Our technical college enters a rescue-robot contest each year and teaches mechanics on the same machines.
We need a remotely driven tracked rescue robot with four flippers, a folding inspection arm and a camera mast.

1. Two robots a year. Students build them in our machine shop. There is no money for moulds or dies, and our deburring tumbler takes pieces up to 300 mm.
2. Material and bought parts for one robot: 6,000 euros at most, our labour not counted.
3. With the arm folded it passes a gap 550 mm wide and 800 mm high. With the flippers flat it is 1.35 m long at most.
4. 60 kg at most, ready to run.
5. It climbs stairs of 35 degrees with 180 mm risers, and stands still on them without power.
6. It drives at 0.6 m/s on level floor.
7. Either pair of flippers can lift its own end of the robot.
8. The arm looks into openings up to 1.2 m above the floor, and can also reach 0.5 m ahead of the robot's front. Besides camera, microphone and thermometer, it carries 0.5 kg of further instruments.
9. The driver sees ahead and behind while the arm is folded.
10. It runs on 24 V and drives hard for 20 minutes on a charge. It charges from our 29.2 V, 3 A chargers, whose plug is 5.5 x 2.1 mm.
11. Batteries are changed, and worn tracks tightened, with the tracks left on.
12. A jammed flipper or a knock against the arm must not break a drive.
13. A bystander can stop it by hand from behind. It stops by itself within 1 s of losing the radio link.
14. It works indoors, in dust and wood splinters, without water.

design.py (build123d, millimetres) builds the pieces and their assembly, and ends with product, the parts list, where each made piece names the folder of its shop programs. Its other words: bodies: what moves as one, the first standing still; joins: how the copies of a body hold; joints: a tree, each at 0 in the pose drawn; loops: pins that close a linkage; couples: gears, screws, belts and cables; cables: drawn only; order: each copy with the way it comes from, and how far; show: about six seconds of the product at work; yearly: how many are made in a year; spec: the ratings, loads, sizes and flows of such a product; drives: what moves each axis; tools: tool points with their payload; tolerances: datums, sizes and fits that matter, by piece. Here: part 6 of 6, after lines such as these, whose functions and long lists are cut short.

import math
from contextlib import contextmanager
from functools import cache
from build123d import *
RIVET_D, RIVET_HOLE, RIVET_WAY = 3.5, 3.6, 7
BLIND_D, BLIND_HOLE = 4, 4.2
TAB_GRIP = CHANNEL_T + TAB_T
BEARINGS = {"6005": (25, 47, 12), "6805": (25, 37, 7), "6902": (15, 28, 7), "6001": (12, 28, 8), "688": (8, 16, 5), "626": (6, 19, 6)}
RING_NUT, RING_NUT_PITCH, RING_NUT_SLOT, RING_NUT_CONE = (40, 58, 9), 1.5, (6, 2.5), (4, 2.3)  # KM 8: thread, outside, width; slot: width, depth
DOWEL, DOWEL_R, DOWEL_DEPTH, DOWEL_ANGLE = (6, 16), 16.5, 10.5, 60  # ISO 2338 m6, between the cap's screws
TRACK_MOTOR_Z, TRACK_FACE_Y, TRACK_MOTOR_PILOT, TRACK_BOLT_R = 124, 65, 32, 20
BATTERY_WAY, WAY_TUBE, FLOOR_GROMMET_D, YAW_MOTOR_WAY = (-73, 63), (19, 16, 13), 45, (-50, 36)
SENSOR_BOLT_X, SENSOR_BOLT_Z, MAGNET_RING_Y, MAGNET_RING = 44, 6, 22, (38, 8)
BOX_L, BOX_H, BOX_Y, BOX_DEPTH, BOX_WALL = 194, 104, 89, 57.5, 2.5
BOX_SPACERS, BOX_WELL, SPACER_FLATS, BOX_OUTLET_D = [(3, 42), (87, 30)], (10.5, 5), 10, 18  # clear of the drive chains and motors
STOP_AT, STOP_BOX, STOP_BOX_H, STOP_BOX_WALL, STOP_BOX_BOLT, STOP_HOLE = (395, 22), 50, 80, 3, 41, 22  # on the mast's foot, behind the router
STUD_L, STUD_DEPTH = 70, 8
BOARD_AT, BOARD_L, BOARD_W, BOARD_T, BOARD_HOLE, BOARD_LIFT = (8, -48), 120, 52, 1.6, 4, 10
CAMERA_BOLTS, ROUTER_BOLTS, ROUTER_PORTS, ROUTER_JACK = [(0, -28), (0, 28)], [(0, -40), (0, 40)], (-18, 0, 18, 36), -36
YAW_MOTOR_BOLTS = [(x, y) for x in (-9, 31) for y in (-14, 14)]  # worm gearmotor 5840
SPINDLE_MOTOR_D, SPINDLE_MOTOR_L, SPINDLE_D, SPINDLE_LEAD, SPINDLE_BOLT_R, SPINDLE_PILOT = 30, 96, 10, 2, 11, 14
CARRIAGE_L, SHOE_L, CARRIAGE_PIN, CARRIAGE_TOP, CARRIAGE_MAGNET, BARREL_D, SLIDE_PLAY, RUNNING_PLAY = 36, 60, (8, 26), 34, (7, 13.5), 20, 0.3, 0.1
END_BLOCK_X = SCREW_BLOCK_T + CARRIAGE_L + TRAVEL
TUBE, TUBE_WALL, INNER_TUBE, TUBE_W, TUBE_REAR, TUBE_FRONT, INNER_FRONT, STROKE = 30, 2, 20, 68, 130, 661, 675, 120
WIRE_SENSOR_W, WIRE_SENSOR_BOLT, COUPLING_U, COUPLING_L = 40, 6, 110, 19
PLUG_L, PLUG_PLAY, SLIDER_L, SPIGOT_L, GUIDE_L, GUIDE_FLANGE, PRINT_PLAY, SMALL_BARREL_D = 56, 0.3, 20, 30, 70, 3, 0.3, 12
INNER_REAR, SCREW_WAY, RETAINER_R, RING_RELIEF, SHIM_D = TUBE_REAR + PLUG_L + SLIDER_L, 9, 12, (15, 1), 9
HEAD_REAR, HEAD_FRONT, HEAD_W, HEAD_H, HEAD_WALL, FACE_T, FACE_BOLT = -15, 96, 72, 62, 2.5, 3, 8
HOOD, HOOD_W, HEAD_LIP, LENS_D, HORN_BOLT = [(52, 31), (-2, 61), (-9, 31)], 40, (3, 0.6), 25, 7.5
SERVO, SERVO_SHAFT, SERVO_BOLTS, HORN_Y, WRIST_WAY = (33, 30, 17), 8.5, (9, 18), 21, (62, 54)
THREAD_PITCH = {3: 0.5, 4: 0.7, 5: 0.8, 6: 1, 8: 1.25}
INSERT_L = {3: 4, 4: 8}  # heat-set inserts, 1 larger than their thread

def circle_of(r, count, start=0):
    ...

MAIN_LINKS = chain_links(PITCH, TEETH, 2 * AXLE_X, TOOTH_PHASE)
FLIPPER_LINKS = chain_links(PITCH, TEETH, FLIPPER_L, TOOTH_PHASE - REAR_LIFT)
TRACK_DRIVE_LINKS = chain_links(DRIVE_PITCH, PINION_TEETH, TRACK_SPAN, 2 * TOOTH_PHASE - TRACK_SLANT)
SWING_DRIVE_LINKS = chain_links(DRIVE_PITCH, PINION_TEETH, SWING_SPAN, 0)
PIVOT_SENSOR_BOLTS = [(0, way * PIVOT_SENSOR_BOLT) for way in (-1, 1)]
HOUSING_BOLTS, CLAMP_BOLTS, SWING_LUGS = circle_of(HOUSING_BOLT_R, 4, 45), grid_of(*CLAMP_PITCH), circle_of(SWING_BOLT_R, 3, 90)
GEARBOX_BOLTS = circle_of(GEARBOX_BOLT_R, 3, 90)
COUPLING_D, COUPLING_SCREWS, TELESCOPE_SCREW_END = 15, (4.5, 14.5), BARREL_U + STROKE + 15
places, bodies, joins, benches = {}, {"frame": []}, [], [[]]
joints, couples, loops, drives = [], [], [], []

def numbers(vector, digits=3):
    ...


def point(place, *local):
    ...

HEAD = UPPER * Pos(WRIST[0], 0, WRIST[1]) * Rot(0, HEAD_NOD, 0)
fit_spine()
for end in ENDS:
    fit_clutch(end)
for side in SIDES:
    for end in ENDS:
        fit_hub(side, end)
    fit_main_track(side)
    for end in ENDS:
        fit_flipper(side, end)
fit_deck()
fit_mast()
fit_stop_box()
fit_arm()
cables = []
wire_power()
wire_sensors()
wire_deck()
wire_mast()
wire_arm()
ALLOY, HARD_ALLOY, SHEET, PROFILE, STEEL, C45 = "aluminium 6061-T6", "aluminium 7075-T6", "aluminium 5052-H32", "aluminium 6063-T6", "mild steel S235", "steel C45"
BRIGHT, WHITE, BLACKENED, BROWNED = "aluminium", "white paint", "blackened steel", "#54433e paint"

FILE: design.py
MADE = {
    (PROFILE, BRIGHT): ["Main channel", "Flipper channel", "Main master channel", "Flipper master channel", "Mast", "Outer tube", "Inner tube"],
    (PROFILE, WHITE): ["Heat sink"],
    ("PVC", "#2a6fd6 plastic"): ["Main hose", "Flipper hose"],
    (C45, BLACKENED): ["Flipper sprocket", "Chain pinion", "Yaw gear", "Yaw pinion", "Yaw pressure plate", "Post", "Shoulder pin", "Elbow pin", "Carriage pin"],
    (HARD_ALLOY, "dark grey anodised aluminium"): ["Main sprocket", "Drive sprocket", "Flipper shaft", "Tip axle", "Flipper boss", "Clutch hub", "Pressure plate"],
    (HARD_ALLOY, BRIGHT): ["Strap"],
    (ALLOY, "anodised aluminium"): ["Base bar", "Right base bar", "Lower link plate"],
    (ALLOY, "black paint"): ["Camera platform", "Wrist"],
    (ALLOY, BROWNED): ["Tip hub"],
    (STEEL, BLACKENED): ["End washer", "Post washer"],
    (STEEL, BROWNED): ["Hub cap", "Rear hub cap"],
    ("phosphor bronze", "bronze"): ["Clutch bush", "Yaw hub"],
    ("brass C260", "brass"): ["Keeper"],
    ("brass C360", "brass"): ["Shoulder shim", "Shoulder bush", "Elbow bush"],
    (ALLOY, BRIGHT): [
        "Corner hub", "Sprocket carrier", "Bearing housing", "Rear housing", "Axle plate", "Shaft spacer", "Hub spacer", "Tip spacer", "Flipper plate", "Left spine plate", "Right spine plate",
        "Cross bar", "Draw bar", "Motor mount", "Deck post", "Box spacer", "Rail spacer", "Rail bracket", "Cable tube", "Front leg", "Rear leg", "Mast foot", "Yaw plate", "Yaw block", "Post spacer",
        "Shoulder block", "Elbow hub", "Pivot spacer", "Shoulder sleeve", "Elbow spacer", "Motor block", "End block", "Shoulder link", "Elbow link", "Left cheek",
        "Right cheek", "Packer", "Tail block", "Tail plate", "Motor plate", "Tube plug"],
    (SHEET, BRIGHT): ["Spine cover"],
    (SHEET, "#e4dfcc paint"): ["Belly pan"],
    (SHEET, WHITE): ["Battery lid", "Deck tray", "Deck cover", "Deck hatch"],
    ("phenolic laminate", "brown plastic"): ["Friction disc", "Yaw disc"],
    ("foam", "dark grey foam"): ["Battery liner", "Battery pad"],
    ("foam", "#e6e6e2 foam"): ["Lid gasket"],
    ("HDPE", "black plastic"): ["Guide rail"],
    ("acetal (POM)", "black plastic"): ["Carriage", "Camera bracket"],
    ("PA12", "black plastic"): ["Slider", "Front guide", "Shoulder sensor arm", "Elbow sensor arm"],
    ("PA12", "white plastic"): ["Head box", "Head face", "Stop box", "Battery box"],
    ("FR4", "green plastic"): ["Controller board"],
}
STANDARDS = {"Cap": "ISO4762", "Button": "ISO7380", "Flat": "ISO10642", "Hex": "ISO4017", "Set": "ISO4026"}


def bought(name, finish, material, grams, threads=()):
    return {"bought": name, "finish": finish, "material": material, "grams": grams, **({"threads": list(threads)} if threads else {})}


def thread(d, start, end, male=False, pitch=None):
    return {"male": male, "d": d, "pitch": pitch or THREAD_PITCH[d], "from": numbers(start), "to": numbers(end)}


def tappings(d, holes, top, bottom):
    return [thread(d, (x, y, top), (x, y, bottom)) for x, y in holes]


def chain(kind, links, grams_each):
    return bought(f"roller chain {kind}, {len(links)} links with the joining link and its spring clip", "dark steel", "steel", round(len(links) * grams_each))


TRACK_MOTOR = "brushless planetary gear motor 24 V 250 W, 0.4 N m at 6000 rpm, 20:1, with Hall sensors and a spring-applied brake 24 V 5 W, 0.5 N m"
FLIPPER_MOTOR = "worm gear motor 24 V 90 W, 12 rpm, 27 N m, permitted peak 60 N m, self-locking"
YAW_MOTOR, SPINDLE_MOTOR = "worm gear motor 5840, 24 V, 9 rpm, 6.9 N m, with encoder", "brushless lead screw gear motor 24 V 120 W, Tr10x2, 1500 N at 24 mm/s, with encoder"
TELESCOPE_MOTOR, HEAD_SERVO = "gear motor 24 V 12 W, 600 rpm", "bus servo 12 V, 1.6 N m, with horn and idler"
CAMERA, ACCESS_POINT = "network camera 5 V 6 W, with pan motor and tilt motor", "wireless router 5 GHz, 12 V 6 W, with four Ethernet ports and a DC jack"
BOUGHT = {
    **{piece: {"bought": f"{STANDARDS[piece.split()[0]]} {piece.split()[2]}"} for piece in places if " screw M" in piece},
    **{piece: {"bought": f"BEARING {piece.split()[1]}"} for piece in places if piece.endswith((" inner", " outer"))},
    "Nut M5": {"bought": "ISO7040 M5"},
    "Nut M6": {"bought": "ISO7040 M6"},
    "Socket nut": {"bought": "ISO4035 M8x1"},
    "Charge socket": {"bought": "JACK 5.5x2.1"},
    "Washer M3": {"bought": "ISO7089 M3"},
    "Washer M5": {"bought": "ISO7089 M5"},
    "Washer M6": {"bought": "ISO7089 M6"},
    "Deck stud": {"bought": f"ROD M5x{STUD_L}"},
    "Dowel": {"bought": f"ISO2338 {DOWEL[0]}x{DOWEL[1]}"},
    "Insert M3": {"bought": f"INSERT M3x{INSERT_L[3]}"},
    "Insert M4": {"bought": f"INSERT M4x{INSERT_L[4]}"},
    "Tapping screw": {"bought": "TAPPING 2.9x9.5"},
    "Long tapping screw": {"bought": "TAPPING 2.9x16"},
    "Tab rivet": {"bought": f"RIVET {RIVET_D}x{TAB_GRIP}"},
    "End rivet": {**bought(f"load-spreading blind rivet {BLIND_D} x 13, tri-fold, for a grip of 1 to 3", BRIGHT, "aluminium", 0.5), "set": True},
    "E-clip": {"bought": "DIN6799 6"},
    "Clinch nut M3": {"bought": "CLINCH M3"},
    "Clinch nut M4": {"bought": "CLINCH M4"},
    "Board standoff": {"bought": f"STANDOFF M3x{BOARD_LIFT}"},
    "Rocker switch": {"bought": "SWITCH rocker", "finish": "red plastic"},
    "End key": bought("parallel key DIN 6885 A 6x6x18", "steel", "steel", 5),
    "Clutch key": bought("parallel key DIN 6885 A 8x7x28", "steel", "steel", 12),
    "Yaw key": bought("parallel key DIN 6885 A 8x7x16", "steel", "steel", 6),
    "Box grommet": bought("grommet 12 x 2", "black rubber", "rubber EPDM", 1),
    "Tube grommet": bought(f"grommet {BOX_OUTLET_D} x {BOX_WALL}", "black rubber", "rubber EPDM", 1),
    "Floor grommet": bought(f"grommet {FLOOR_GROMMET_D} x 2", "black rubber", "rubber EPDM", 4),
    "Outlet grommet": bought("grommet 20 x 2", "black rubber", "rubber EPDM", 1),
    "Slot nut": bought("slot nut M6, slot 8", "zinc steel", "steel", 5, [thread(6, (0, 0, 1.5), (0, 0, -4))]),
    "Main chain": chain("ANSI 40 with K-1 tabs", MAIN_LINKS, 9.5),
    "Flipper chain": chain("ANSI 40 with K-1 tabs", FLIPPER_LINKS, 9.5),
    "Track drive chain": chain("06B", TRACK_DRIVE_LINKS, 3.9),
    "Flipper drive chain": chain("06B, lube-free with sintered bushes", SWING_DRIVE_LINKS, 3.9),
    "Disc springs": bought("disc spring DIN 2093 C 80, 80 x 41 x 2.25, free height 5.2", BLACKENED, "spring steel", 65),
    "Yaw spring": bought("disc spring DIN 2093 C 50, 50 x 25.4 x 1.25, free height 2.85", BLACKENED, "spring steel", 14),
    "Tab washer": bought("tab washer MB 8, DIN 5406", "steel", "steel", 13),
    "Ring nut": bought("slotted nut KM 8, M40x1.5", "steel", "steel", 85, [thread(RING_NUT[0], (0, 0, 0), (0, 0, RING_NUT[2]), pitch=RING_NUT_PITCH)]),
    "Track motor": bought(TRACK_MOTOR, "black paint", "steel", 1700, tappings(5, circle_of(TRACK_BOLT_R, 4), 0, -10)),
    "Track motor shaft": bought(TRACK_MOTOR, "steel", "steel", 30),
    "Flipper motor": bought(FLIPPER_MOTOR, "grey paint", "aluminium", 1400, tappings(6, SWING_LUGS, 0, -15)),
    "Flipper motor shaft": bought(FLIPPER_MOTOR, "steel", "steel", 45),
    "Yaw motor": bought(YAW_MOTOR, "zinc steel", "steel", 360, tappings(4, YAW_MOTOR_BOLTS, 0, -8)),
    "Yaw motor shaft": bought(YAW_MOTOR, "steel", "steel", 10),
    "Spindle motor": bought(SPINDLE_MOTOR, "black paint", "steel", 290, tappings(3, circle_of(SPINDLE_BOLT_R, 4, 45), 0, -8)),
    "Spindle": bought(SPINDLE_MOTOR, "steel", "steel", 130, [thread(SPINDLE_D, (0, 0, 4), (0, 0, END_BLOCK_X), True, SPINDLE_LEAD)]),
    "Spindle nut": bought("trunnion nut Tr10x2", "bronze", "phosphor bronze", 70, [thread(SPINDLE_D, (-BARREL_D / 2, 0, 0), (BARREL_D / 2, 0, 0), pitch=SPINDLE_LEAD)]),
    "Telescope motor": bought(TELESCOPE_MOTOR, "#c9bd7c paint", "steel", 170, tappings(3, GEARBOX_BOLTS, 0, 8)),
    "Telescope motor shaft": bought(TELESCOPE_MOTOR, "steel", "steel", 5),
    "Coupling": bought("rigid coupling 6 x 6", "black paint", "aluminium", 8, [thread(3, (3, 0, z), (COUPLING_D / 2, 0, z)) for z in COUPLING_SCREWS]),
    "Coupling shim": bought(f"shim ring 6 x {SHIM_D} x 1", "steel", "steel", 0.3),
    "Telescope screw": bought("lead screw Tr8x2 with a 6 mm journal", "steel", "steel", 105, [thread(8, (0, 0, TUBE_REAR + BEARINGS["626"][2]), (0, 0, TELESCOPE_SCREW_END), True, SPINDLE_LEAD)]),
    "Telescope nut": bought("trunnion nut Tr8x2", "bronze", "phosphor bronze", 14, [thread(8, (-SMALL_BARREL_D / 2, 0, 0), (SMALL_BARREL_D / 2, 0, 0), pitch=SPINDLE_LEAD)]),
    "Wire sensor": bought("draw-wire sensor 150 mm, 5 k, with a leader", "#d9cf94 paint", "aluminium", 45, tappings(3, [(-WIRE_SENSOR_BOLT, 0), (WIRE_SENSOR_BOLT, 0)], 0, 8)),
    "Buffer": bought("M6 stop screw with a hexagon and a rubber buffer", "#3a3833 plastic", "steel", 12, [thread(6, (0, 0, -16), (0, 0, 0), True)]),
    "Head servo": bought(HEAD_SERVO, "black plastic", "PA6", 50, tappings(3, [(u, 0) for u in SERVO_BOLTS], SERVO[2] / 2, SERVO[2] / 2 - 7)),
    "Head servo horn": bought(HEAD_SERVO, BRIGHT, "aluminium", 12, [thread(4, (0, y, way * HORN_Y), (0, y, way * SERVO[1] / 2)) for y in (-HORN_BOLT, HORN_BOLT) for way in (-1, 1)]),
    "Head camera": bought("network camera board 12 V 3 W, Ethernet, with lamp ring, microphone and speaker output", "#c9ccc8 plastic", "PC", 25),
    "Thermometer": bought("infrared thermometer MLX90614, 5 V", "steel", "steel", 3),
    "Speaker": bought("speaker 18 mm, 8 ohm 0.5 W", "black plastic", "ABS", 4),
    "Battery": bought("LiFePO4 battery 12.8 V 12 Ah, 4S3P of 26650 in a shrink sleeve, with 50 A protection board, thermistor and XT60 socket", "black plastic", "PVC", 1250),
    "Track driver": bought("brushless motor driver 2 x 25 A, 24 V, serial, with Hall inputs", "black paint", "aluminium", 120),
    "Flipper driver": bought("motor driver 2 x 12 A, 24 V, serial", "black paint", "aluminium", 90),
    "Arm driver": bought("motor driver 2 x 10 A, 24 V, serial, for brushed and brushless motors with encoders", "black paint", "aluminium", 45),
    "Contactor": bought("contactor 24 V, 80 A", "black plastic", "PA6", 110),
    "Fuse holder": bought("fuse holder with a 40 A fuse", "black plastic", "PA6", 35),
    "Branch fuses": bought("blade fuse block with fuses of 20, 15 and 15 A", "black plastic", "PA6", 45),
    "Control fuse holder": bought("fuse holder with a 5 A fuse", "black plastic", "PA6", 12),
    "Bus bar": bought("two-pole bus bar 100 A, covered", "black plastic", "PA6", 70),
    "Converter": bought("converter 24 V to 12 V 3 A and 5 V 4 A", BRIGHT, "aluminium", 70),
    "Serial server": bought("serial device server, Ethernet to 3.3 V UART, 5 V 1 W", "black plastic", "ABS", 25),
    "Junction box": bought("junction box, 40 poles", "grey plastic", "ABS", 20),
    "Stop button": bought("latching stop button 22 mm, 1 NC", "red plastic", "PA6", 35, [thread(STOP_HOLE, (0, 0, 0), (0, 0, -14), True, 1)]),
    "Stop button nut": bought("ring nut M22x1", "black plastic", "PA6", 3, [thread(STOP_HOLE, (0, 0, 0), (0, 0, 6), pitch=1)]),
    "Magnet": bought("countersunk neodymium magnet 10 x 3, for M3", "steel", "steel", 1.5),
    "Magnet ring": bought("ring magnet 38 x 25 x 8, magnetised across", "dark steel", "ferrite", 25),
    "Yaw magnet": bought("ring magnet 38 x 28.1 x 8, magnetised across", "dark steel", "ferrite", 20),
    "Yaw angle sensor": bought("off-axis Hall angle sensor, 5 V, flat", "black plastic", "PA6", 5),
    "Flipper angle sensor": bought("off-axis Hall angle sensor, 5 V", "black plastic", "PA6", 14, tappings(4, [(0, -SENSOR_BOLT_Z), (0, SENSOR_BOLT_Z)], 0, -9)),
    "Pivot angle sensor": bought("absolute on-axis Hall angle sensor, 5 V, 12 bit, PWM", "black plastic", "PA6", 4, tappings(3, PIVOT_SENSOR_BOLTS, 0, -5)),
    "Magnet screw": bought("screw-in position magnet, M6 x 12", "steel", "stainless steel", 6, [thread(6, (0, 0, -12), (0, 0, 0), True)]),
    "Limit switch": bought("flat reed sensor 2 mT, normally closed, self-adhesive", "black plastic", "ABS", 1),
    "Camera base": bought(CAMERA, "#41454d plastic", "ABS", 190, tappings(4, CAMERA_BOLTS, 0, 9)),
    "Camera yoke": bought(CAMERA, "#383c44 plastic", "ABS", 45),
    "Camera ball": bought(CAMERA, "#2b2e35 plastic", "ABS", 70),
    "Camera lens": bought(CAMERA, "#6f737a plastic", "PC", 8),
    "Camera aerial": bought(CAMERA, "black plastic", "TPE", 8),
    "Router": bought(ACCESS_POINT, "#8f9a97 plastic", "ABS", 210, tappings(4, ROUTER_BOLTS, 0, 9)),
    "Router aerial": bought(ACCESS_POINT, "#aab4b0 plastic", "TPE", 15),
    "Tube tape": bought("insulating tape, wound", "black plastic", "PVC", 6),
    "Cable tape": bought("insulating tape, wound", "black plastic", "PVC", 5),
    "Tape saddle": bought("insulating tape, a strip", "black plastic", "PVC", 0.5),
    "Coil tie": bought("cable tie 2.5 x 160", "red plastic", "PA6", 0.5),
    "Network plug": bought("RJ45 plug with a boot, on its lead", "#dfe2dc plastic", "PC", 2),
    "Power plug": bought("barrel plug 5.5 x 2.1, on its lead", "#dfe2dc plastic", "PVC", 3),
    "Camera power plug": bought("barrel plug 3.5 x 1.35, on its lead", "black plastic", "PVC", 2),
    "Cable clip": bought("cable clip 7 mm, self-adhesive", "black plastic", "PA6", 1),
    "Cable tie": bought("cable tie 3.6 x 200", "black plastic", "PA6", 1),
}

product = {
    "name": "Tracked rescue robot with four flippers and an inspection arm",
    "yearly": 2,
    "pieces": {**{piece: {"folder": piece.lower().replace(" ", "_"), "material": material, "finish": finish} for (material, finish), pieces in MADE.items() for piece in pieces}, **BOUGHT},
    "bodies": bodies,
    "joins": joins,
    "joints": joints,
    "couples": couples,
    "loops": loops,
    "drives": drives,
    "tools": [{"on": "Head face-1", "at": numbers(point(HEAD, HEAD_FRONT + FACE_T, 0, 0)), "payload_kg": 0.5}],  # the further instruments, reckoned at the head's face, which lies farther out than their bosses in the left wall: there is no gripper
    # Each flipper plate is screwed to its boss on a mandrel; the dowel holes are reamed through both, and the two are kept as a pair
    "tolerances": {"together": [["Flipper plate", "Flipper boss"]]},
    "cables": cables,
    "order": benches[0],
    "show": [
        {"move": {"left track": 180, "right track": 180, "front flippers": 45, "rear flippers": -50}, "seconds": 1.2},
        {"move": {"shoulder": 90, "top camera pan": 50, "rear camera pan": -60}, "seconds": 1.3},
        {"move": {"elbow": 75, "yaw": 35, "head tilt": -30, "top camera tilt": 35}, "seconds": 1.3},
        {"move": {"telescope": STROKE, "yaw": -35, "head tilt": 25, "left track": 90, "right track": 270}, "seconds": 1.3},
        {"move": {"telescope": 0, "yaw": 0, "front flippers": 0, "rear flippers": 0, "top camera pan": 0}, "seconds": 1.1},
    ],
    "spec": {"grams": 48000, "volts": 24},
}
